Hand-over note, garden tools, after the visit to the supermarket chain

They want one-hand ratchet pruning shears for the spring garden range: 100,000 a year. Their buyers are mostly older gardeners who can't cut a thick stem in one squeeze and give up on ordinary secateurs.

What it has to do:
- Cut green wood up to 20 mm thick anywhere along the jaws, in no more than five squeezes.
- Survive a strong user. Count on 200 N of squeeze, 80 mm from the handles' pivot, with no lasting damage, whether the jaws are empty, in green wood or on a dead branch.
- Take a gloved hand, 85 mm across the four fingers. Customers complain of scratched knuckles in roses, so the fingers need protection.
- Reopen by itself after each squeeze.
- Lock shut. It must not come open when it brushes against things in a pocket.
- Last 10,000 cuts, with rain, sap and soil, and nights left out on the lawn. It should be easy to find in grass.

Limits:
- Shut, it hangs in a display space 220 mm long and 100 mm high.
- No more than 250 g.
- One side carries the chain's badge, 19 x 7.5 mm with corners of 3 mm radius, let in so that it doesn't peel.

Price: 15 euros on the shelf, which leaves us about 5 euros for the finished tool. They said plainly that a better tool at 20 euros would not be listed.

Nothing else has to fit another product. Materials, processes and suppliers are ours to choose.

## Design

**What 200 N becomes inside the tool**

The squeeze gives 200 N x 80 mm = 16 N·m at the handle's pivot. Everything between there and the wood has to bear that, at the point of greatest leverage. Places below are in mm from this pivot, rearward and upward, with the tool shut.

**Choosing how to cut**

| Choice | Taken | Weighed | Why the other loses |
|---|---|---|---|
| Jaws | Blade onto an anvil | Blade passing a hook | Two 3 mm blades side by side put 1.75 kN of wood force (75 N·m, 43 mm out) 3 mm off line: 5 N·m prising them apart |
| Drive | Handle, short link, blade | Pawl directly on the handle's arm | A 21.6 mm arm gives 16 / 0.0216 = 740 N throughout; the link reaches 2.0 to 2.9 kN |
| Finger guard | Closed loop | Open lever with added guard | One more piece and its fixing, against the 5 euro aim |
| Body | Die-cast aluminium | Die-cast zinc | 2.4 times as dense: each 20 g of casting gains 28 g, and only 23 g is free |
| Anvil face | Plastic bed | The bare casting | The honed edge would land on metal |

The anvil squashes the stem a little more than passing blades do. I accept that.

**Four bites instead of one**

The blade turns at (8.6, 25.5), the link on the handle at (20.2, 7.7). The link is 21 mm long and rises at 42.5°. Shut, its line passes 8.0 mm from the handle's pivot, so it carries 16 / 0.0080 = 2.0 kN. That acts 21 mm from the blade's pivot: 42 N·m, or 1.2 kN on wood 35 mm out, six times the squeeze.

With a fixed joint at the tang, the blade would get only about 20 N·m (0.75 kN x 27 mm) when 28° open. So the link's pawl pin runs in a window with four notches, 3.5 mm apart. In the rear notch the same squeeze gives 35 N·m (1.03 kN x 34 mm) at the start and 75 N·m (2.73 kN x 27.6 mm) at the end of the first bite. Each time the hand relaxes, the wood holds the blade and the pin clicks one notch forward.

Arm and link approach a straight line in each bite. A slope in the handle stops the link about 15° short of it. There the lever is 5.5 mm and the thrust 2.9 kN, the worst case for pins, link and tang.

The 3.5 mm pawl pin bends most: 1.46 kN a side x 1.93 mm over 4.2 mm³ = 670 MPa. It is therefore hardened through to 52 HRC. The link's sides taper in to the tang to keep that 1.93 mm short.

**Keeping a 3 mm blade over a narrow groove**

The edge is an arc of 41.2 mm radius, honed at 20° on each face. It lands on the floor of a groove in the bed, 0.9 mm deep and 1.8 mm wide at its mouth.

Two ribs on each wall of the frame's slot guide the blade, 3.2 mm apart. A cored gap has draft, so the ribs are broached parallel. With the nut slack, 0.2 mm of play over about 17.5 mm of rib lets the point wander some 0.7 mm each way, inside the mouth's 0.9. The nut on the blade bolt then draws the ribs closer, though only by an estimated 0.035 mm per kN, so a blade from thin strip may keep some wander.

**Reopening while the blade is stuck**

The opening spring sits on the handle's pivot, because the handle must return while the blade stays in the wood. Its coil surrounds the pivot's bush. A second spring, round the link's pivot, swings the link forward and seats the pin. With the hand off, the link meets its heel stop, and the pin draws the blade open. A lip in the handle's fork meets the jaw at 44°.

**Shut in a pocket**

A nylon latch on the frame's tail hooks under a lug on the loop. A small tooth on the lug stands behind the hook's lip. To free it, the user squeezes 0.5° further, which lifts the lug by 131 mm x 0.0087 = 1.1 mm. A wave washer holds the latch by friction.

**Materials and processes at 100,000 a year**

| Piece | Material | Process and what it asks |
|---|---|---|
| Frame, with jaw | Aluminium A380 | Die cast, slides from above and below; 2° draft; holes reamed, ribs broached, powder coated |
| Loop handle | Aluminium A380 | Die cast; all pockets open upward for one slide; reamed, powder coated |
| Soft grip | Orange TPE | Moulded over dovetails on the coated frame |
| Anvil bed | Acetal | Moulded, with its own snap arm |
| Blade | Tool steel O1 | Pierced and blanked, so the window is wider than the 3 mm strip; hardened, ground, coated, honed last |
| Link | S355 strip, cold-forming grade | Blanked across the strip, folded, case hardened, nickel plated |
| Pawl pin | 42CrMo4 | Cold headed, groove turned, hardened through |
| Blade bolt, main pivot | 23MnB4 | Cold headed, knurled neck, hardened, nickel plated |
| Link pivot | 16MnCr5 | The same, case hardened |
| Springs | Spring steel, 1.2 mm | Coiled, phosphated |
| Latch | PA6-GF30 | Moulded |
| Latch rivet | C10C | Cold headed, set in place |

The price decides much here: frame and jaw in one casting, a tool steel that isn't stainless for the blade, and pins headed rather than turned.

Bought: PTFE-lined bush 6 x 8 x 12, M5 washer and lock nut, three E-clips, wave washer.

**Order of assembly**

1. Mould the grip on the frame; snap in the bed.
2. Lay the slack opening spring in the jaw's slot; press the bush through it.
3. On the bench, join blade, link, pawl pin, link spring, loop handle and link pivot, greased.
4. Pass the blade tip first through the head from behind and below. Swing the handle shut, which winds the opening spring.
5. Press in main pivot and blade bolt; fit clip, washer and nut.
6. Fit latch and wave washer; set the rivet.

**Check against the brief**

| Target | Verdict |
|---|---|
| 20 mm anywhere in the jaws | Missed: only the front quarter to third takes 20 mm; the anvil's hollow takes about 18. Before release the blade must open wider and the jaw must keep stems out of its narrow heel, which may use up the fifth squeeze |
| At most five squeezes | Four by geometry, perhaps five once the blade opens wider; to be tested in wood, by older gardeners |
| 200 N without lasting damage | Missed. On empty jaws 1.1 kN on a 0.04 x 55 mm edge is 500 MPa, which scores the bed. On dead wood I estimate 180 MPa at the skin of the jaw's throat, against a yield of 160; green wood that holds the blade loads it as much. Before release the bed must become a spare part that the user can change with the blade in place, as is usual for anvils, and the jaw's throat needs a deeper section that stays well below yield, also with the blade opening wider. The chain must be asked whether a scored bed counts as wear; if not, a stop must take the load off the edge. The other pins, link, tang and handles are still to be worked out |
| 85 mm gloved hand, knuckles covered | Met: opening 96 mm long, with an outer bar |
| Reopens by itself | To be tested; the opening spring keeps 40° of wind x 2.44 N·mm a degree, about 98 N·mm, when open |
| Stays locked | To be tested; the tooth must be lifted first |
| 10,000 cuts | To be tested; both springs work near their wire's limit, so their fatigue over some 40,000 squeezes must be reckoned first |
| Rain, sap, soil | To be tested; the honed edge is bare and needs oil, or it rusts in a night on the lawn. Unless it still cuts after that, the blade must become stainless |
| Found in grass | Not shown: on its side, the tool shows the orange grip only as a strip 3 to 6 mm high. The dark loop should be coated orange too |
| 220 x 100 mm shut | Met: 200 x 89 mm |
| 250 g | Met as drawn: 227 g, and a few grams of powder coat; the changes due must fit in what is left and be weighed |
| Badge | Met in outline: recess 19.5 x 8 mm, 0.4 deep; the badge's thickness has to be asked |
| 5 euros | Not costed; served by the choices named above, but pieces, coating and assembly must be priced before release |

The model doesn't have the changes due before release yet: it still has the smaller blade opening, a jaw that lets stems into its narrow heel, a bed that can't be changed with the blade in place, the shallower throat, the dark loop, the handle's 44° swing and the lug's longer tooth.

Weak spots:
- The open handles span about 98 mm at the middle of the hand, wide for small hands; the handle's 44° swing has to come down.
- The first bite ends with the handle still 19° open.
- On the tightest tools, freeing the latch may take an estimated 120 N, too much for weak hands; the lug needs a shorter tooth.
- Nothing adjusts the closure as edge and bed wear. The handle can follow about 4° past shut; whether that lasts 10,000 cuts must be worked out from measured wear.

design.py (build123d, millimetres) builds the pieces and their assembly, and ends with product, the parts list, where each made piece names the folder of its shop programs.

FILE: design.py
"""Ratchet anvil pruner with a loop handle, closed and latched.

Pieces are drawn in side view: X rearward, Y up, Z across from the middle plane.
"""
from functools import cache
from itertools import accumulate, pairwise
from math import acos, atan2, degrees, radians, sin, sqrt, tan

from build123d import *


# Pivots, from the handle pivot
HANDLE_AT, BLADE_AT, LINK_AT, LATCH_AT = Vector(0, 0), Vector(8.6, 25.5), Vector(20.2, 7.7), Vector(131.5, 11.6)
MAIN_D, BUSH_D, LINK_D, PAWL_D, LATCH_D = 6, 8, 5, 3.6, 3  # holes
LINK_EYE_D, LATCH_EYE_D = 5.1, 3.2  # larger in the hardened link and the moulded latch
PLAY, LOOSE_PLAY = 0.05, 0.1  # come off the pivots, and off the pawl pin and the rivet
LOOP_DROP = 44.4  # from the handle pivot down to the loop's lowest point

# Travels in degrees
HANDLE_SWING, BLADE_SWING, LATCH_SWING = 44, 30, 97
LINK_BACK, LINK_SWING = -7, 32  # back on its web, 15 short of dead centre, and forward on its heel
BITES = (28, 20.9, 14.3, 7, 0)  # the blade's opening before and after each of the four squeezes
# The extra squeeze that lifts the lug's tooth out of the hook takes up the play and presses the edge home
RELEASE, BLADE_HOME = {"handle": -0.5, "ratchet.slide": 0.06, "ratchet.turn": 0}, -0.1

# Castings
FRAME_W, HANDLE_W, JAW_W, TAIL_W, LUG_W = 18, 18, 12.5, 11, 4
DRAFT = 2
CORE_REACH = 70  # the cored rooms run out of the die at this height

# Outlines run anticlockwise, one list from each corner to the next: x, y, width of the edge's rounding
FRAME_OUTLINE = [
    [(-8.4, 7.9, 0.3), (-2, 12.6, 0.8), (5, 16, 1), (14, 17.9, 1), (21.5, 17.8, 1), (26.5, 20, 1), (30.5, 21, 1),
     (35, 19.2, 1), (40, 17, 1.2), (47, 15, 1.5), (56, 14.1, 1.5), (65, 14.5, 1.5), (80.5, 17.3, 1.5),
     (93, 18.2, 1.5), (107.5, 16.8, 1.5), (121.5, 13.5, 1.5), (125.6, 11.3, 1.5)],
    [(128.5, 8.4, 1.5), (131.5, 7.3, 1.5), (135.3, 8.1, 2), (138.2, 11.1, 3), (139.2, 15, 4), (138.1, 18.3, 4.5),
     (135.3, 20.9, 5), (130, 22.9, 6), (116.7, 27.2, 8), (98, 30.9, 9), (76, 32.3, 9), (66, 31.9, 9),
     (57.3, 31.3, 9), (49.5, 33.2, 7), (43, 38, 4.5), (39.8, 42.2, 2.5), (38, 44.3, 2), (35.3, 44.7, 2),
     (29, 44.1, 3), (19.3, 42.8, 3.5), (7, 40.4, 3), (2, 39.1, 2.5), (-0.6, 37.1, 1.8), (-1.8, 33.5, 1.5),
     (-4.9, 21, 1.2)]]
JAW_OUTLINE = [
    [(-4.4, 20.5, 0.8), (-6.3, 15.8, 0.8), (-9, 13.2, 0.8), (-15, 9.8, 0.8), (-31.3, 6.3, 0.8), (-46.5, 9.4, 0.8),
     (-54.5, 14, 0.6), (-57.5, 15.8, 0.5), (-59.2, 16.1, 0.5), (-60.3, 14.8, 0.7), (-61.1, 11.8, 1), (-60, 8.5, 1.2),
     (-53.4, 2.5, 1.2), (-38, -6.1, 1.2), (-23.5, -10.3, 1.2), (-12, -11.3, 1.2), (-4, -11, 1), (2, -10.4, 1),
     (7.4, -7.4, 0.8), (10.8, 0, 0.8), (13, 9, 0.8)],
    [(19, 22, 0.8)]]
LOOP_OUTLINE = [
    [(-9.7, 0, 1.2), (-7.2, -7.4, 1.2), (-1.5, -10.8, 1.5), (6.7, -12.3, 1.5), (14.2, -14.9, 1.5), (19.1, -18.5, 2),
     (29.4, -28, 1.7), (47.6, -38.5, 1.7), (77, -LOOP_DROP, 1.7), (99.6, -41.2, 1.7), (115.5, -34.7, 2),
     (123.9, -28.8, 2), (127.4, -20, 2), (125.6, -11.2, 2), (120.5, -6.2, 2), (113, -4.3, 1.5), (92, -2.8, 1.2),
     (63.6, 2.1, 1.2), (38, 9.6, 1), (25, 14.6, 1), (17, 16.5, 1), (6, 15.2, 1), (-2, 11.6, 1), (-7.6, 7, 1)]]
FINGER_HOLE = [  # clockwise
    [(24.8, -12, 2.5), (27.9, -5, 3), (35, -1.9, 4), (42, -4, 5), (55.7, -9.5, 6), (70.5, -12.4, 6),
     (94.8, -13.8, 6), (106.3, -13.1, 4.5), (114, -12.3, 3.5), (119.1, -14.1, 2.5), (121.3, -19.5, 2.2),
     (118.4, -25.2, 2), (104.8, -33.5, 1.7), (78, -39.4, 1.7), (54.4, -35.8, 1.7), (37.2, -27.5, 1.7),
     (27.5, -19.6, 1.7)]]
LUG_TOOTH = [(130.6, -13, 0), (131.2, -13, 0), (132, -11.6, 0)]  # drops behind the hook's lip
LUG = [(113, -4.7, 0), (121, -10.9, 0), (130.5, -12.1, 0), *LUG_TOOTH, (129.5, -6, 2.5)]  # x, y, corner radius
LABEL_AT, LABEL_SIZE, LABEL_TILT, LABEL_DEPTH = (24.3, 34.2), (19.5, 8, 3), 9, 0.4
PIVOT_SEAT_D, PIVOT_SEAT_DEPTH, RIVET_SEAT_D = 10.2, 0.2, 9.2
NUT_SEAT_D, NUT_SEAT_DEPTH = 12, 3
BOLT_SEAT_Z, NUT_SEAT_Z = FRAME_W / 2 - PIVOT_SEAT_DEPTH, FRAME_W / 2 - NUT_SEAT_DEPTH
LIP_X, LIP_Y, EYE_R = 6.6, -5.6, 8  # the lip in the handle's fork, which swings round the jaw's eye
FRAME_HOLES = [(HANDLE_AT, BUSH_D), (BLADE_AT, MAIN_D), (LATCH_AT, LATCH_D)]
HANDLE_HOLES = [(HANDLE_AT, MAIN_D), (LINK_AT, LINK_D)]

# Torsion springs: coil radius, degrees wound, lengths of the legs; the hook's radius, angle and length
OPENING_SPRING = dict(wire=1.2, r=5, pitch=1.25, wound=1618, first=13, second=13)
LINK_SPRING = dict(wire=1.2, r=4.2, pitch=1.25, wound=1279, first=9, second=8.2, hook=(2.4, 62, 5))
OPENING_SPRING_TURN, LINK_SPRING_TURN = 182, 174  # heading of the first leg
# Frame and handle are relieved ahead of the ledges that bear the ends of the opening spring's legs
RELIEF_X, RELIEF_Y = 9.3, 8.25

# Cored rooms: the line of the floor or roof, width at the deepest place, draft, corner radius
BED_GROOVE = Spline, [(-57.2, 11), (-45, 2.3), (-31, -3.5), (-19, -6), (-12, -6.5)], 3.4, 1, 0.8
BED_HEEL = Polyline, [(-15, 5), (-7, 12), (-5, 12)], 3.8, 1, 0.8
BED_GATE_X = -13  # the stub of the anvil bed's gate hangs free in a pocket of the groove's floor
GATE_POCKET = Polyline, [(BED_GATE_X + side * 0.9, -7.4) for side in (-1, 1)], 2.4, 1, 0.5
BLADE_SLOT = Polyline, [(-6.5, 12.6), (-2, 15.5), (-1, 31), (2, 31), (2.6, 13.8), (12.5, 10.2), (13.5, 31),
                        (19, 31)], 3.6, 1.5, 0.5  # rises over two guide ribs on each cheek
RIB_GAP = Polyline, [(-3, 16.1), (19, 8.1)], 2.6, 0.6, 0.5  # as cast
SPRING_SLOT = Polyline, [(-9, 4), (-4, 9), (RELIEF_X, RELIEF_Y), (RELIEF_X + 0.1, 6), (20, 6)], 7.2, 1, 0.5
TANG_ROOM = Spline, [(17, 38.8), (29, 40.3), (34, 38.5), (38.7, 34.2), (44.5, 29.7), (51, 27.1), (58, 25.5),
                     (80, 26.4), (107, 23.9), (121, 19.6)], 11.8, 2.5, 1.5
LATCH_SLOT = Polyline, [(125, 16.1), (141, 16.1)], 4.2, 1, 0.5
FORK_W = JAW_W + 0.5  # the handle swings freely on the jaw with both of them powder coated
FORK = Polyline, [(-12, -15), (LIP_X - 0.2, -15), (LIP_X, LIP_Y), (13.7, LIP_Y), (14, 6), (19, 18)], FORK_W, 1, 0.5
SPRING_RELIEF = Polyline, [(5, -RELIEF_Y - 0.2), (RELIEF_X, -RELIEF_Y)], 7.4, 1, 0.5
LINK_POCKET = Polyline, [(12, -10), (21, -16), (21.5, -8), (22.7, -1), (23.4, 2), (29.8, 2), (30.3, 6.7),
                         (37, 11.9)], 10.6, 1, 0.5
HOOK_GROOVE, HOOK_Z = (Polyline, [(28, 5), (39, 5)], 2.4, 1, 0.5), -2.2  # for the link spring's hook
BAR_HOLLOW = Spline, [(36.5, 2), (56, -5.5), (71, -8.5), (95, -9.8), (113, -8.5)], 12, 3.5, 2

# The guide ribs are broached parallel, along the slot's floor, to clear the thickest blade with its coat
GUIDE_AT, GUIDE_ANGLE, GUIDE_SIZE = Vector(8, 24), -20, (30, 22, 3.2)

# Soft grip
GRIP_SEAM = [(34.2, 46), (36.7, 40.3), (40.3, 35.6), (45.7, 31), (51, 28.5), (57, 27.5), (67.3, 28.2), (80, 28.7),
             (92.5, 28.2), (107, 26.2), (118, 23), (125, 21), (128.4, 21.6), (130, 24)]
KEYS, KEY_LENGTH, KEY_HEIGHT, KEY_W, KEY_ANGLE = 6, 10, 1.2, 7, 60  # dovetails under the grip

# The anvil bed's snap arm, whose barb catches in a window in the jaw's far wall
CATCH_AT, CATCH_WINDOW, BED_PLAY = Vector(-18, -3.3), (4.6, 3, 0.6), 0.3
ARM_LENGTH, ARM_W, ARM_SLIT = 7.5, 4, 1.2
BARB_W, BARB_LENGTH, BARB_HEIGHT = 3, 1.7, 0.6
KERF_W, KERF_DEPTH, KERF_ANGLE = 1, 0.9, 25  # the groove in the bed's face, on whose floor the edge lands

# Blade, from the blade pivot
BLADE_T = 3
EDGE_CENTRE, EDGE_R, EDGE_TIP, EDGE_HEEL = Vector(-39.9, 21), 41.2, -126.5, -45
EDGE_ANGLE, GRIND_ANGLE, EDGE_LAND = 20, 4, 0.04  # on each face
HEEL_R, HONE_HEEL = 8, -50  # the honed edge ends before the rounded heel
BEVELS = [(Vector(-42.9, 22.2), 50, -44, GRIND_ANGLE),  # the arc's centre, radius and heel; the bevel's angle
          (EDGE_CENTRE, EDGE_R, HONE_HEEL, EDGE_ANGLE)]
BLADE_NOSE = [(-59.5, -8.1), (-53.1, -5.1)]
TANG = [(1, -8.9, 20), (46.2, -13, 2.5), (50.4, -8, 4), (46.4, -1.1, 4), (36.4, 1.8, 12), (23.4, 10.5, 12),
        (-3.8, 14.9, 9)]  # x, y, corner radius

# Ratchet
LINK_LENGTH, LINK_ANGLE = 21, 42.5  # from the link pivot to the pawl pin
NOTCHES, NOTCH_PITCH, NOTCH_D, NOTCH_DEPTH, WINDOW_ANGLE = 4, 3.5, 3.7, 1.1, -10
RAMP_ANGLE, FRONT_RAMP_ANGLE = 40, 30  # the flatter one spreads the stress at the window's front
OVERRUN = 1  # behind the last notch, so that the handle's stop and not the pawl pin ends the opening
FRONT_RUN = round(NOTCH_DEPTH / tan(radians(FRONT_RAMP_ANGLE)), 1)
NOTCH_RUN = (NOTCHES - 1) * NOTCH_PITCH
PAWL_AT = LINK_AT + Vector(LINK_LENGTH, 0).rotate(Axis.Z, LINK_ANGLE)
PAWL_LIFT = round(degrees(NOTCH_DEPTH / (PAWL_AT - BLADE_AT).length), 1)  # a notch's depth, seen from the blade pivot

# Link, from the link pivot, X along its fold
FOLD_ANGLE, FOLD_Y = 45, -7
LINK_T, LINK_BEND_R = 1.5, 1.2
LINK_GAP, LINK_TAPER = BLADE_T + 0.3, 4  # the sides close in from the spring to the tang
LINK_HEEL, LINK_TOE, LINK_NOSE, LINK_FOOT_Y, WEB_START, WEB_END = -7, 7, 25, -4.4, 8, 13.5
# A side plate: x, y, corner radius
LINK_OUTLINE = [(LINK_NOSE, FOLD_Y, 0), (LINK_NOSE, 3.4, 3), (16, 1.2, 20), (0, 4.6, 5), (LINK_HEEL, 4, 3.5),
                (LINK_HEEL, LINK_FOOT_Y, 0), (LINK_TOE, LINK_FOOT_Y, 1), (WEB_START, FOLD_Y, 0)]
# The holes lie further apart than the pins by their play, so that the thrust loses no travel in them
LINK_HOLES = [(Vector(reach, 0).rotate(Axis.Z, LINK_ANGLE - FOLD_ANGLE), d)
              for reach, d in (((LINK_D - PLAY - LINK_EYE_D) / 2, LINK_EYE_D), (LINK_LENGTH + LOOSE_PLAY / 2, PAWL_D))]

# Latch, from its rivet
LATCH_T, TONGUE_T, LATCH_CHEEK = 8, 3.6, 1.2
TONGUE_LENGTH, TONGUE_TILT = 9, -5
LATCH_OUTLINE = [(-3.7, 3.8, 3.7), (-4.4, -11.7, 11), (-0.9, -18.3, 15), (-0.7, -23.8, 0), (-4.7, -23.2, 0),
                 (-3.5, -28, 4.8), (4.9, -28, 5), (5.5, -23.3, 0), (3.2, -16.5, 25), (3.9, 3.8, 3.7)]  # x, y, corner radius
# Behind the near cheek the lug runs free when the latched tool is gripped, and the hook keeps a lip
LATCH_POCKET = [(-6, -21.5), (-3.3, -21.5), (-3.2, -24.7), (1.4, -24.9), (1.4, -15.5), (-1, -10.2), (-6, -9.7)]

# Bought parts: bore, outside, thickness
BUSH = (MAIN_D, BUSH_D + 0.04, 12)  # ISO 3547
WASHER = (5.3, 10, 1)  # ISO 7089 M5
NUT, NUT_COLLAR = (5, 8, 4.7), (5, 7.5, 6.2)  # ISO 7040 M5
MAIN_CLIP, LINK_CLIP, PAWL_CLIP = (5, 11, 0.7), (4, 9, 0.7), (2.3, 6, 0.6)  # DIN 6799, without their lugs
WAVE_SPRING = (3.2, 7, 0.6)

# Pins: each head's diameter and height, and the length that each pin grips
MAIN_HEAD, LINK_HEAD, LATCH_HEAD = (9.5, 2.4), (8, 2), (6, 1.8)
PAWL_HEAD, RIVET_TAIL = (5, 1.1), 1
END_PLAY, CLIP_PLAY, PIN_END, PIN_CHAMFER = 0.3, 0.05, 1.5, 0.6
NECK_LENGTH, KNURL = 2, 0.08  # a knurled neck, so much over its hole, keeps each pivot from turning
BOLT_LENGTH, BOLT_SHANK = 23, BOLT_SEAT_Z + NUT_SEAT_Z - END_PLAY
HANDLE_GRIP, PAWL_GRIP = HANDLE_W + END_PLAY, 7.4

ABOVE = (Align.CENTER, Align.CENTER, Align.MIN)
BELOW = (Align.CENTER, Align.CENTER, Align.MAX)
HANGING = (Align.CENTER, Align.MAX)


def slope(angle):
    return tan(radians(angle))


def polar(length, angle):
    return Vector(length, 0).rotate(Axis.Z, angle)


def round_corners(face, corners):
    for x, y, radius in corners:
        if radius:
            face = face.fillet_2d(radius, face.vertices().sort_by_distance((x, y))[:1])
    return face


def rounded_polygon(corners):
    return round_corners(Face(Wire.make_polygon([(x, y) for x, y, _ in corners])), corners)


def crowned(outline, width):
    """A body with flat sides, lofted so that its edges are drafted from the middle plane and rounded."""
    spots = [spot for run in outline for spot in run] + outline[0][:1]
    points = [Vector(x, y) for x, y, _ in spots]
    steps = [b - a for a, b in pairwise(points)]
    ways = [step.normalized() for step in steps[-1:] + steps + steps[:1]]
    inward = [(u + v).rotate(Axis.Z, 90) / (1 + u.dot(v)) for u, v in pairwise(ways)]
    along = [0, *accumulate(step.length for step in steps)]
    corners = [0, *accumulate(map(len, outline))]
    layers = []
    for t in (k / 16 for k in range(17)):
        z = width / 2 * t * (2.1 - t) / 1.1
        insets = [z * slope(DRAFT) + r * t ** max(2, sqrt(width / r)) for _, _, r in spots]
        ring = [p + n * inset + Vector(0, 0, z) for p, n, inset in zip(points, inward, insets)]
        if len(outline) == 1:
            edges = [Edge.make_spline(ring[:-1], periodic=True, parameters=along)]
        else:
            edges = [Edge.make_spline(ring[a:b + 1], parameters=along[a:b + 1]) for a, b in pairwise(corners)]
        layers.append(Wire(edges))
    side = Solid.make_loft(layers)
    return side.fuse(side.mirror(Plane.XY))


def core(curve, line, width, draft, radius, way):
    """A drafted room that opens upward (way 1) or downward (way -1) from its line."""
    deepest, reach, lean = way * (min(way * y for _, y in line) - 0.5), way * CORE_REACH, slope(draft)
    (x0, y0), (x1, y1) = line[0], line[-1]
    mouth = width / 2 + abs(reach - deepest) * lean
    with BuildPart() as room:
        with BuildSketch():
            with BuildLine():
                curve(*line)
                Polyline(line[-1], (x1 + abs(reach - y1) * lean, reach), (x0 - abs(reach - y0) * lean, reach), line[0])
            make_face()
        extrude(amount=FRAME_W, both=True)
        with BuildSketch(Plane.YZ):
            Polygon((deepest, -width / 2), (reach, -mouth), (reach, mouth), (deepest, width / 2), align=None)
        extrude(amount=3 * CORE_REACH, both=True, mode=Mode.INTERSECT)
        fillet([e for e in room.edges().filter_by(Axis.Z, reverse=True) if abs(e.center().Y - reach) > 1], radius)
    return room.part


@cache
def frame_cores():
    """The rooms cored from above, and those from below. The latch's slot is wider on the wave spring's side."""
    return ([core(*room, 1) for room in (BED_GROOVE, BED_HEEL, GATE_POCKET, BLADE_SLOT, RIB_GAP)],
            [core(*SPRING_SLOT, -1), core(*TANG_ROOM, -1), Pos(Z=-WAVE_SPRING[2] / 2) * core(*LATCH_SLOT, -1)])


@cache
def handle_cores():
    """The fork's lip is the opening stop; the two slopes in the link's pocket stop the link's heel and its web."""
    rooms = [core(*room, 1) for room in (FORK, SPRING_RELIEF, LINK_POCKET, BAR_HOLLOW)]
    return [*rooms, Pos(Z=HOOK_Z) * core(*HOOK_GROOVE, 1)]


@cache
def upper_handle():
    return crowned(FRAME_OUTLINE, FRAME_W)


@cache
def grip_room():
    """All that lies above the grip's seam, less the dovetails that key the grip to the frame."""
    with BuildPart() as room:
        with BuildSketch():
            with BuildLine():
                seam = Spline(*GRIP_SEAM)
                Polyline(seam @ 1, (GRIP_SEAM[-1][0], GRIP_SEAM[0][1]), seam @ 0)
            make_face()
        extrude(amount=FRAME_W, dir=(0, -slope(DRAFT), 1))
        with BuildSketch():
            for u in ((k + 0.6) / (KEYS + 0.6) for k in range(KEYS)):
                with Locations(Location(seam @ u, seam.tangent_angle_at(u))):
                    Trapezoid(KEY_LENGTH, 2 * KEY_HEIGHT, KEY_ANGLE, rotation=180)
        extrude(amount=KEY_W / 2, taper=2 * DRAFT, mode=Mode.SUBTRACT)
        mirror(about=Plane.XY)
    return room.part


def frame_body():
    """Upper handle, head and jaw, before coring and drilling."""
    with BuildPart() as frame:
        add(upper_handle())
        add(grip_room(), mode=Mode.SUBTRACT)
        add(crowned(JAW_OUTLINE, JAW_W))
        with BuildSketch(Plane.XY.offset(FRAME_W / 2 - LABEL_DEPTH)), Locations(LABEL_AT):
            RectangleRounded(*LABEL_SIZE, rotation=LABEL_TILT)
        extrude(amount=2 * LABEL_DEPTH, taper=-15, mode=Mode.SUBTRACT)
        # Sunk seats for the blade bolt's head and nut, and for both ends of the latch rivet
        for at, d, z, flips in ((BLADE_AT, PIVOT_SEAT_D, BOLT_SEAT_Z, [0]), (BLADE_AT, NUT_SEAT_D, NUT_SEAT_Z, [180]),
                                (LATCH_AT, RIVET_SEAT_D, TAIL_W / 2, [0, 180])):
            with Locations([Pos(at) * Rot(X=flip) * Pos(Z=z) for flip in flips]):
                Cone(d / 2, d / 2 + 0.4, 4, align=ABOVE, mode=Mode.SUBTRACT)
        # The jaw's base is cut back to its eye, which leaves a shoulder for the handle's lip
        with BuildSketch():
            with Locations(Rot(Z=-HANDLE_SWING) * Pos(LIP_X, 0)):
                Rectangle(EYE_R, 3 * EYE_R, align=(Align.MIN, Align.CENTER))
            Circle(EYE_R, mode=Mode.SUBTRACT)
        extrude(amount=JAW_W, both=True, taper=-1, mode=Mode.SUBTRACT)
        with BuildSketch(), Locations(CATCH_AT):
            RectangleRounded(*CATCH_WINDOW, align=HANGING)
        extrude(amount=-JAW_W, taper=-DRAFT, mode=Mode.SUBTRACT)
    return frame.part


def make_frame():
    with BuildPart() as frame:
        add(frame_body())
        for rooms in frame_cores():
            add(rooms, mode=Mode.SUBTRACT)
        with Locations(Location(GUIDE_AT, GUIDE_ANGLE)):
            Box(*GUIDE_SIZE, mode=Mode.SUBTRACT)
        for at, d in FRAME_HOLES:
            with Locations(at):
                Hole(d / 2)
    return frame.part


def make_soft_grip():
    with BuildPart() as grip:
        add(upper_handle())
        add(grip_room(), mode=Mode.INTERSECT)
    return grip.part


def bed_face():
    """All that lies above the bed, whose face is flush with the jaw's lips and grooved for the edge."""
    face, mouth = EDGE_R - KERF_DEPTH, KERF_W / 2 + KERF_DEPTH * slope(KERF_ANGLE)
    half = [(0, JAW_W / 2), (face, JAW_W / 2), (face, mouth), (EDGE_R, KERF_W / 2)]
    with BuildPart() as room:
        with BuildSketch(Plane.XZ):
            Polygon(*half, *[(r, -z) for r, z in reversed(half)], align=None)
        revolve(axis=Axis.Z)
    return Pos(BLADE_AT + EDGE_CENTRE) * room.part

def make_anvil_bed():
    """Stands on the floor of the jaw's groove and backs the edge from its point to its heel."""
    _, (*_, (_, deepest)), groove, lean, _ = BED_GROOVE
    barb = CATCH_AT - Vector(0, BED_PLAY)
    far_face = (BED_PLAY - groove) / 2 - (barb.Y - deepest) * slope(lean)
    root = barb + Vector(0, ARM_LENGTH)
    with BuildPart() as bed:
        for curve, (*floor, (rear, low)), width, draft, radius in (BED_GROOVE, BED_HEEL):
            add(core(curve, [*floor, (rear - BED_PLAY, low)], width - BED_PLAY, draft, radius, 1))
        add(bed_face(), mode=Mode.SUBTRACT)
        with BuildSketch(), Locations(root), GridLocations(ARM_W + ARM_SLIT, 0, 2, 1):
            RectangleRounded(ARM_SLIT, 2 * ARM_LENGTH, 0.5, align=HANGING)
        extrude(amount=JAW_W, both=True, mode=Mode.SUBTRACT)
        with BuildSketch(), Locations(root):
            Rectangle(ARM_W + ARM_SLIT, 2 * ARM_LENGTH, align=HANGING)
        extrude(amount=JAW_W, mode=Mode.SUBTRACT)
        with BuildSketch(Plane.YZ.offset(barb.X)), Locations((barb.Y, far_face)):
            Polygon((0, -BARB_HEIGHT), (0, 0.1), (-BARB_LENGTH, 0.1), align=None)
        extrude(amount=BARB_W / 2, both=True)
    return bed.part

def handle_body():
    """The loop and its latch lug, before coring and drilling."""
    with BuildPart() as handle:
        add(crowned(LOOP_OUTLINE, HANDLE_W))
        add(crowned(FINGER_HOLE, HANDLE_W + 0.1), mode=Mode.SUBTRACT)
        extrude(rounded_polygon(LUG), amount=LUG_W / 2, both=True, taper=2 * DRAFT)
    return handle.part


def make_loop_handle():
    with BuildPart() as handle:
        add(handle_body())
        add(handle_cores(), mode=Mode.SUBTRACT)
        for at, d in HANDLE_HOLES:
            with Locations(at):
                Hole(d / 2)
    return handle.part


def blade_outline():
    tip, heel = (EDGE_CENTRE + polar(EDGE_R, angle) for angle in (EDGE_TIP, EDGE_HEEL))
    with BuildSketch() as outline:
        with BuildLine():
            RadiusArc(tip, heel, -EDGE_R)
            Polyline(heel, *[(x, y) for x, y, _ in TANG], BLADE_NOSE[-1])
            ThreePointArc(*reversed(BLADE_NOSE), tip)
        make_face()
    return round_corners(outline.face(), [(heel.X, heel.Y, HEEL_R), *TANG])


def ratchet_window(d=NOTCH_D):
    """A slot with notches in its upper side; each has a ramp in front and a steep flank behind."""
    run = NOTCH_RUN + OVERRUN
    with BuildSketch() as window:
        SlotCenterPoint(((run - FRONT_RUN) / 2, -NOTCH_DEPTH), (run, -NOTCH_DEPTH), d)
        for k in range(NOTCHES):
            notch, angle = Vector(k * NOTCH_PITCH, 0), RAMP_ANGLE if k else FRONT_RAMP_ANGLE
            SlotCenterPoint(notch - Vector(round(NOTCH_DEPTH / slope(angle), 1), NOTCH_DEPTH) / 2, notch, d)
    seated = polar((NOTCH_D - PAWL_D + LOOSE_PLAY) / 2, LINK_ANGLE)  # the pin bears on the front notch's flank
    return Location(PAWL_AT - seated - BLADE_AT, WINDOW_ANGLE) * window.face()


def make_blade():
    with BuildPart() as blade:
        with BuildSketch():
            add(blade_outline())
            add(ratchet_window(), mode=Mode.SUBTRACT)
            Circle(MAIN_D / 2, mode=Mode.SUBTRACT)
        extrude(amount=BLADE_T / 2, dir=(0, 0, 1))
        # The wide grind, which ends in a plunge line, and the honed edge
        for centre, radius, heel, angle in BEVELS:
            with BuildSketch(Plane(centre, x_dir=polar(1, heel - 90), z_dir=polar(1, heel - 180))):
                low, high = (radius + 1, -slope(angle)), (radius - 0.6 * BLADE_T / slope(angle), 0.6 * BLADE_T)
                with Locations((0, EDGE_LAND / 2)):
                    Polygon(high, low, (low[0], high[1]), align=None)
            revolve(axis=Axis(centre, (0, 0, 1)), revolution_arc=90, mode=Mode.SUBTRACT)
        mirror(about=Plane.XY)
    return blade.part


def link_side(x):
    """How far the outer face of a side stands from the middle plane."""
    return LINK_GAP / 2 + LINK_T + (LINK_NOSE - x) * slope(LINK_TAPER)


def link_bar(inset):
    """A tapered bar with the channel's outer form, or that much inside it."""
    ends = [(x, link_side(x) - inset) for x in (LINK_HEEL - 5, LINK_NOSE + 5)]
    with BuildPart() as bar:
        with BuildSketch(Plane.XZ.offset(-FOLD_Y - inset)):
            Polygon(*ends, *[(x, -z) for x, z in reversed(ends)], align=None)
        extrude(amount=LINK_LENGTH, dir=(0, 1, 0))
        fillet(bar.edges().group_by(Axis.Y)[0].filter_by(Axis.Z, reverse=True), LINK_BEND_R + LINK_T - inset)
    return bar.part


def make_link():
    """A tapered channel whose web is slotted for the tang."""
    with BuildPart() as link:
        extrude(rounded_polygon(LINK_OUTLINE), amount=JAW_W, both=True)
        add(link_bar(0), mode=Mode.INTERSECT)
        add(link_bar(LINK_T), mode=Mode.SUBTRACT)
        with Locations((WEB_END, FOLD_Y)):
            Box(LINK_LENGTH, 4 * LINK_T, LINK_GAP, align=(Align.MIN, Align.CENTER, Align.CENTER), mode=Mode.SUBTRACT)
        for at, d in LINK_HOLES:
            with Locations(at):
                Hole(d / 2)
    return link.part


def latch_pocket():
    with BuildPart() as pocket:
        with BuildSketch(Plane.XY.offset(LATCH_T / 2 - LATCH_CHEEK)) as floor:
            Polygon(*LATCH_POCKET, align=None)
            fillet(floor.vertices(), 0.4)
        extrude(amount=-LATCH_T, taper=-0.6)
    return pocket.part


def make_latch():
    with BuildPart() as latch:
        extrude(rounded_polygon(LATCH_OUTLINE), amount=LATCH_T / 2, dir=(0, 0, 1))
        draft(latch.faces().filter_by(Axis.Z, reverse=True), Plane.XY, 1)
        with Locations(Pos(Z=TONGUE_T / 2)):
            Box(2 * TONGUE_LENGTH, 2 * TONGUE_LENGTH, LATCH_T, (0, 0, TONGUE_TILT), ABOVE, mode=Mode.SUBTRACT)
        mirror(about=Plane.XY)
        add(latch_pocket(), mode=Mode.SUBTRACT)
        Hole(LATCH_EYE_D / 2)
    return latch.part


def domed_pin(shank, head, length):
    """A headed pin: the head stands on z = 0, the shank points down."""
    r, (across, high) = shank / 2, head
    with BuildPart() as pin:
        with BuildSketch(Plane.XZ):
            with BuildLine():
                Polyline((0, high), (0, -length), (r, -length), (r, 0), (across / 2, 0), (across / 2, high / 4))
                TangentArc((0, high), (across / 2, high / 4), tangent=(1, 0))
            make_face()
        revolve(axis=Axis.Z)
        chamfer(pin.edges().sort_by(Axis.Z)[0], PIN_CHAMFER)
    return pin.part


def clipped_pin(shank, head, grip, clip):
    """A pin with a groove for a DIN 6799 clip."""
    groove_w = clip[2] + CLIP_PLAY
    with BuildPart() as pin:
        add(domed_pin(shank, head, grip + groove_w + PIN_END))
        with BuildSketch(Plane.XY.offset(-grip)):
            Circle(shank)
            Circle(clip[0] / 2, mode=Mode.SUBTRACT)
        extrude(amount=-groove_w, mode=Mode.SUBTRACT)
    return pin.part


def necked(plain, hole):
    """The pin with a knurled neck under its head, drawn smooth"""
    with BuildPart() as pin:
        add(plain)
        Cylinder((hole + KNURL) / 2, NECK_LENGTH, align=BELOW)
    return pin.part


def bolt(shank, thread):
    with BuildPart() as pin:
        add(domed_pin(thread, MAIN_HEAD, BOLT_LENGTH))
        Cylinder(shank / 2, BOLT_SHANK, align=BELOW)
    return necked(pin.part, MAIN_D)


def rivet(hole, head, grip):
    """A pin whose tail is spun over to a flat head, 1.5 x the hole across."""
    with BuildPart() as pin:
        with Locations((0, 0, -grip - RIVET_TAIL)):
            Cylinder(0.75 * hole, RIVET_TAIL, align=ABOVE)
        fillet(pin.edges().sort_by(Axis.Z)[0], RIVET_TAIL / 2)
        add(domed_pin(hole - LOOSE_PLAY, head, grip + RIVET_TAIL / 2))
    return pin.part


def make_blade_bolt():
    """Its M5 lock nut draws the frame's guide ribs up to the blade."""
    return bolt(MAIN_D - PLAY, NUT[0])


def make_main_pivot():
    return necked(clipped_pin(MAIN_D - PLAY, MAIN_HEAD, HANDLE_GRIP, MAIN_CLIP), MAIN_D)


def make_link_pivot():
    return necked(clipped_pin(LINK_D - PLAY, LINK_HEAD, HANDLE_GRIP, LINK_CLIP), LINK_D)


def make_pawl_pin():
    return clipped_pin(PAWL_D - LOOSE_PLAY, PAWL_HEAD, PAWL_GRIP, PAWL_CLIP)


def make_latch_rivet():
    return rivet(LATCH_D, LATCH_HEAD, TAIL_W)


def spring_path(r, pitch, wound, first, second, hook=None, **_):
    """The wire's centre line: the first leg runs along +X into the bottom of a right-hand coil about Z."""
    height = pitch * wound / 360
    with BuildLine() as path:
        coil = add(Edge.make_helix(pitch, height, r, (0, 0, -height / 2)).rotate(Axis.Z, -90)).edge()
        Line(coil @ 0 - polar(first, 0), coil @ 0)
        leg = Line(coil @ 1, coil @ 1 + polar(second, wound))
        if hook:
            radius, angle, length = hook
            knee = leg @ 1 + polar(2 * radius * sin(radians(angle / 2)), wound - angle / 2)
            TangentArc(leg @ 1, knee, tangent=leg % 1)
            Line(knee, knee + polar(length, wound - angle))
    return path.wire()


def torsion_spring(sizes):
    path = spring_path(**sizes)
    with BuildPart() as spring:
        with BuildSketch(Plane(path @ 0, z_dir=path % 0)):
            Circle(sizes["wire"] / 2)
        sweep(path=path)
    return spring.part


def make_opening_spring():
    """The bush is the coil's arbor. One leg bears under the ledge in the jaw's slot, the other on the handle's lip."""
    return torsion_spring(OPENING_SPRING)


def make_link_spring():
    """One leg presses on the floor of the handle's pocket, the other is hooked behind the link's web."""
    return torsion_spring(LINK_SPRING)


def make_washer(bore, outside, thickness):
    with BuildPart() as washer:
        Cylinder(outside / 2, thickness, align=ABOVE)
        Hole(bore / 2)
    return washer.part


def make_lock_nut(bore, flats, height):
    with BuildPart() as nut:
        with BuildSketch():
            RegularPolygon(flats / 2, 6, major_radius=False)
            Circle(bore / 2, mode=Mode.SUBTRACT)
        extrude(amount=height)
        add(make_washer(*NUT_COLLAR))
    return nut.part


def make_clip(groove, outside, thickness):
    with BuildPart() as clip:
        add(make_washer(groove, outside, thickness))
        Box(outside, 0.8 * groove, outside, align=(Align.MIN, Align.CENTER, Align.CENTER), mode=Mode.SUBTRACT)
    return clip.part


def place(at=HANDLE_AT, z=0, turn=0):
    """From the side view to the product's frame."""
    return Pos(Z=LOOP_DROP) * Rot(X=90) * Pos(at + Vector(0, 0, z)) * Rot(Z=turn)


def spot(at):
    return list(place(at).position)


def move(handle, slide, lift, seconds):
    return {"move": {"handle": handle, "ratchet.slide": slide, "ratchet.turn": lift}, "seconds": seconds}


def stage(blade, slide, lift, seconds):
    """A move to where the blade is open by so many degrees, with the pawl pin so placed in the window."""
    pawl = (PAWL_AT - BLADE_AT).rotate(Axis.Z, -lift) + polar(slide, WINDOW_ANGLE)
    pawl = BLADE_AT + pawl.rotate(Axis.Z, -blade)
    apart = acos((LINK_AT.length ** 2 + pawl.length ** 2 - LINK_LENGTH ** 2) / (2 * LINK_AT.length * pawl.length))
    return move(round(degrees(atan2(LINK_AT.Y, LINK_AT.X) - atan2(pawl.Y, pawl.X) + apart), 1), slide, lift, seconds)


def ratchet_cut():
    """The tool springs open to its stop, then cuts with one squeeze in each notch, from the rear one forward."""
    moves = [stage(4, -FRONT_RUN, PAWL_LIFT, 0.3), move(HANDLE_SWING, NOTCH_RUN, PAWL_LIFT, 0.6)]
    for k, (before, after) in enumerate(pairwise(BITES)):
        notch = NOTCH_RUN - k * NOTCH_PITCH
        if k:  # the wood holds the blade while the pin runs down the ramp and under the tooth
            moves += [stage(before, notch + NOTCH_PITCH - NOTCH_DEPTH, PAWL_LIFT, 0.4),
                      stage(before, notch + 0.5, PAWL_LIFT, 0.05)]
        moves += [stage(before, notch, 0, 0.1), stage(after, notch, 0, 0.5)]
    return moves


if __name__ == "__main__":
    face = HANDLE_W / 2
    opening_seat, link_seat = place(turn=OPENING_SPRING_TURN), place(LINK_AT, turn=LINK_SPRING_TURN) * Rot(X=180)
    assembly = Compound(children=[
        place() * make_frame(),  # Frame-1
        place() * make_soft_grip(),  # Soft grip-1
        place() * make_anvil_bed(),  # Anvil bed-1
        place() * make_loop_handle(),  # Loop handle-1
        place(BLADE_AT) * make_blade(),  # Blade-1
        place(LINK_AT, turn=FOLD_ANGLE) * make_link(),  # Link-1
        place(PAWL_AT, PAWL_GRIP / 2) * make_pawl_pin(),  # Pawl pin-1
        place(PAWL_AT, -PAWL_GRIP / 2 - PAWL_CLIP[2], -90) * make_clip(*PAWL_CLIP),  # Pawl clip-1
        place(BLADE_AT, BOLT_SEAT_Z) * make_blade_bolt(),  # Blade bolt-1
        place(BLADE_AT, -NUT_SEAT_Z - WASHER[2]) * make_washer(*WASHER),  # Washer-1
        place(BLADE_AT, -NUT_SEAT_Z - WASHER[2]) * Rot(X=180) * make_lock_nut(*NUT),  # Lock nut-1
        place(z=-BUSH[2] / 2) * make_washer(*BUSH),  # Pivot bush-1
        place(z=face) * make_main_pivot(),  # Main pivot-1
        place(z=face - HANDLE_GRIP - MAIN_CLIP[2]) * make_clip(*MAIN_CLIP),  # Main clip-1
        place(LINK_AT, face) * make_link_pivot(),  # Link pivot-1
        place(LINK_AT, face - HANDLE_GRIP - LINK_CLIP[2], 180) * make_clip(*LINK_CLIP),  # Link clip-1
        opening_seat * make_opening_spring(),  # Opening spring-1
        link_seat * make_link_spring(),  # Link spring-1
        place(LATCH_AT) * make_latch(),  # Latch-1
        place(LATCH_AT, -TONGUE_T / 2 - WAVE_SPRING[2]) * make_washer(*WAVE_SPRING),  # Wave spring-1
        place(LATCH_AT, TAIL_W / 2) * make_latch_rivet(),  # Latch rivet-1
    ])

    opening_wire, link_wire = opening_seat * spring_path(**OPENING_SPRING), link_seat * spring_path(**LINK_SPRING)
    near, far, up, down, front, rear = [0, -1, 0], [0, 1, 0], [0, 0, 1], [0, 0, -1], [-1, 0, 0], [1, 0, 0]
    squeeze = {"move": RELEASE, "seconds": 0.1}
    product = {
        "name": "Ratchet anvil pruner",
        "yearly": 100000,
        "pieces": {
            "Frame": {"folder": "frame", "material": "aluminium A380", "finish": "#2e2e31 paint"},
            "Soft grip": {"folder": "soft_grip", "material": "TPE", "finish": "#f58232 plastic"},
            "Anvil bed": {"folder": "anvil_bed", "material": "acetal (POM)", "finish": "black plastic"},
            "Loop handle": {"folder": "loop_handle", "material": "aluminium A380", "finish": "#2e2e31 paint"},
            "Blade": {"folder": "blade", "material": "tool steel O1", "finish": "#555a66 paint"},
            "Link": {"folder": "link", "material": "structural steel S355", "finish": "nickel"},
            "Pawl pin": {"folder": "pawl_pin", "material": "alloy steel 42CrMo4", "finish": "blackened steel"},
            "Blade bolt": {"folder": "blade_bolt", "material": "bolt steel 23MnB4", "finish": "nickel"},
            "Main pivot": {"folder": "main_pivot", "material": "bolt steel 23MnB4", "finish": "nickel"},
            "Link pivot": {"folder": "link_pivot", "material": "case-hardening steel 16MnCr5", "finish": "nickel"},
            "Opening spring": {"folder": "opening_spring", "material": "spring steel", "finish": "blackened steel",
                               "flexible": True},  # the handle's lip presses its leg aside as it is fitted
            "Link spring": {"folder": "link_spring", "material": "spring steel", "finish": "blackened steel"},
            "Latch": {"folder": "latch", "material": "PA6-GF30", "finish": "#262626 plastic"},
            "Latch rivet": {"folder": "latch_rivet", "material": "cold-heading steel C10C", "finish": "nickel",
                            "set": True},
            "Pivot bush": {"bought": "wrapped plain bush ISO 3547 6 x 8 x 12, PTFE lined", "material": "steel DC01",
                           "finish": "zinc steel", "grams": 1.9},
            "Washer": {"bought": "ISO7089 M5"},
            "Lock nut": {"bought": "ISO7040 M5"},
            "Main clip": {"bought": "DIN6799 5"},
            "Link clip": {"bought": "DIN6799 4"},
            "Pawl clip": {"bought": "DIN6799 2.3"},
            "Wave spring": {"bought": "light wave spring washer 3.2 x 7, free height 1.2, 15 N at 0.6",
                            "material": "stainless spring steel 301", "finish": "stainless steel", "grams": 0.04},
        },
        "bodies": {
            "frame": ["Frame-1"],
            "handle": ["Loop handle-1", "Main pivot-1", "Main clip-1", "Link pivot-1", "Link clip-1"],
            "link": ["Link-1", "Link spring-1"],
            "pawl": ["Pawl pin-1", "Pawl clip-1"],  # free to turn in the link
            "blade": ["Blade-1"],
            "latch": ["Latch-1"],
        },
        "joins": [["Soft grip-1", "Frame-1", "overmould"], ["Anvil bed-1", "Frame-1", "snap"],
                  ["Latch rivet-1", "Frame-1", "stake"], ["Pivot bush-1", "Frame-1", "press"],
                  ["Blade bolt-1", "Frame-1", "press"], ["Main pivot-1", "Loop handle-1", "press"],
                  ["Link pivot-1", "Loop handle-1", "press"]],
        "joints": [
            {"name": "latch", "type": "hinge", "on": "frame", "moves": "latch", "at": spot(LATCH_AT), "axis": near,
             "range": [0, LATCH_SWING], "after": RELEASE, "holds_by": ["Wave spring-1", "Latch-1"]},
            # As edge and bed wear, a squeeze goes on to 4 past 0, until the link meets its stop
            {"name": "handle", "type": "hinge", "on": "frame", "moves": "handle", "at": spot(HANDLE_AT), "axis": far,
             "range": [RELEASE["handle"], HANDLE_SWING], "after": {"latch": LATCH_SWING, "ratchet.turn": PAWL_LIFT}},
            {"name": "blade", "type": "hinge", "on": "frame", "moves": "blade", "at": spot(BLADE_AT), "axis": far,
             "range": [BLADE_HOME, BLADE_SWING]},
            {"name": "link", "type": "hinge", "on": "handle", "moves": "link", "at": spot(LINK_AT), "axis": near,
             "range": [LINK_BACK, LINK_SWING]},
            # The pawl pin drops out of its notch (turn) and runs along the window (slide); the wood selects the notch.
            # It moves so on ramps, and the link spring seats it before the cutting load holds it there
            {"name": "ratchet", "type": "turn-slide", "on": "blade", "moves": "pawl", "at": spot(BLADE_AT),
             "axis": list(place(turn=WINDOW_ANGLE).x_axis.direction), "about": far, "holds_by": "load",
             "range": {"slide": [-FRONT_RUN, NOTCH_RUN + OVERRUN], "turn": [0, PAWL_LIFT]},
             "after": {"latch": LATCH_SWING, "link": 0.7 * LINK_SWING, "ratchet.turn": PAWL_LIFT, "ratchet.slide": 0}},
        ],
        "loops": [{"between": ["link", "pawl"], "at": spot(PAWL_AT), "axis": far}],
        "stops": [{"joint": "handle", "at": HANDLE_SWING, "between": ["Loop handle-1", "Frame-1"]},
                  {"joint": "blade", "at": 0, "between": ["Blade-1", "Anvil bed-1"]},
                  {"joint": "link", "at": LINK_BACK, "between": ["Link-1", "Loop handle-1"]},
                  {"joint": "link", "at": LINK_SWING, "between": ["Link-1", "Loop handle-1"]},
                  {"joint": "ratchet.slide", "at": NOTCH_RUN + OVERRUN, "between": ["Pawl pin-1", "Blade-1"]},
                  {"joint": "latch", "at": LATCH_SWING, "between": ["Latch-1", "Frame-1"]}],
        "springs": [
            {"copy": "Opening spring-1", "from": ["frame", list(opening_wire @ 0)], "to": ["handle", list(opening_wire @ 1)]},
            {"copy": "Link spring-1", "from": ["handle", list(link_wire @ 0)], "to": ["link", list(link_wire @ 1)]}],

        "order": [
            {"put": ["Frame-1"]},
            {"put": ["Soft grip-1"], "in_place": "poured"},  # injection moulded onto the coated frame
            {"put": ["Anvil bed-1"], "from": up, "travel": 55},
            {"put": ["Opening spring-1"], "from": down, "travel": 25},
            {"put": ["Pivot bush-1"], "from": near, "travel": 20},  # keeps the slack spring in its slot
            {"group": "drive", "steps": [  # the blade's bore and window and the link's eyes are greased
                {"put": ["Blade-1"]},
                {"put": ["Link-1"], "from": down, "travel": 30},
                {"put": ["Pawl pin-1"], "from": near, "travel": 15},
                {"put": ["Pawl clip-1"], "from": up, "travel": 20},
                {"put": ["Link spring-1"], "from": [-1, 0, -1], "travel": 30},
                {"put": ["Loop handle-1"], "from": down, "travel": 40},
                {"put": ["Link pivot-1"], "from": near, "travel": 25},
                {"put": ["Link clip-1"], "from": rear, "travel": 10}]},
            # The blade goes tip first through the head; swinging the handle shut then winds the opening spring
            {"put": ["@drive"], "turn": {"at": spot(Vector(8, -6)), "axis": far, "angle": 40},
             "from": [1, 0, -slope(25)], "travel": 110},
            {"put": ["Main pivot-1", "Blade bolt-1"], "from": near, "travel": 30},
            {"put": ["Main clip-1"], "from": front, "travel": 10},
            {"put": ["Washer-1"], "from": far, "travel": 15},
            {"put": ["Lock nut-1"], "from": far, "travel": 15},
            {"put": ["Latch-1"], "path": [[1, 0, -1.5], [20, 0, 0]]},
            {"put": ["Wave spring-1"], "from": rear, "travel": 20},
            {"put": ["Latch rivet-1"], "from": near, "travel": 20},
        ],
        "show": [squeeze, {"move": {"latch": LATCH_SWING}, "seconds": 0.5}, *ratchet_cut(),
                 squeeze, {"move": {"latch": 0}, "seconds": 0.5}, move(0, 0, 0, 0.1)],
        "stands": False,
        "spec": {"size": [200, None, 89], "grams": 227,
                 "loads": [{"on": "Loop handle-1", "newtons": 200, "way": up, "at": spot(Vector(80, -13))},
                           {"joint": "handle", "newton_metres": 16}],  # the same squeeze, 80 from the pivot
                 "work": [{"drive": "handle", "by": "hand", "out": "blade", "travel": BITES[0]}]},
    }
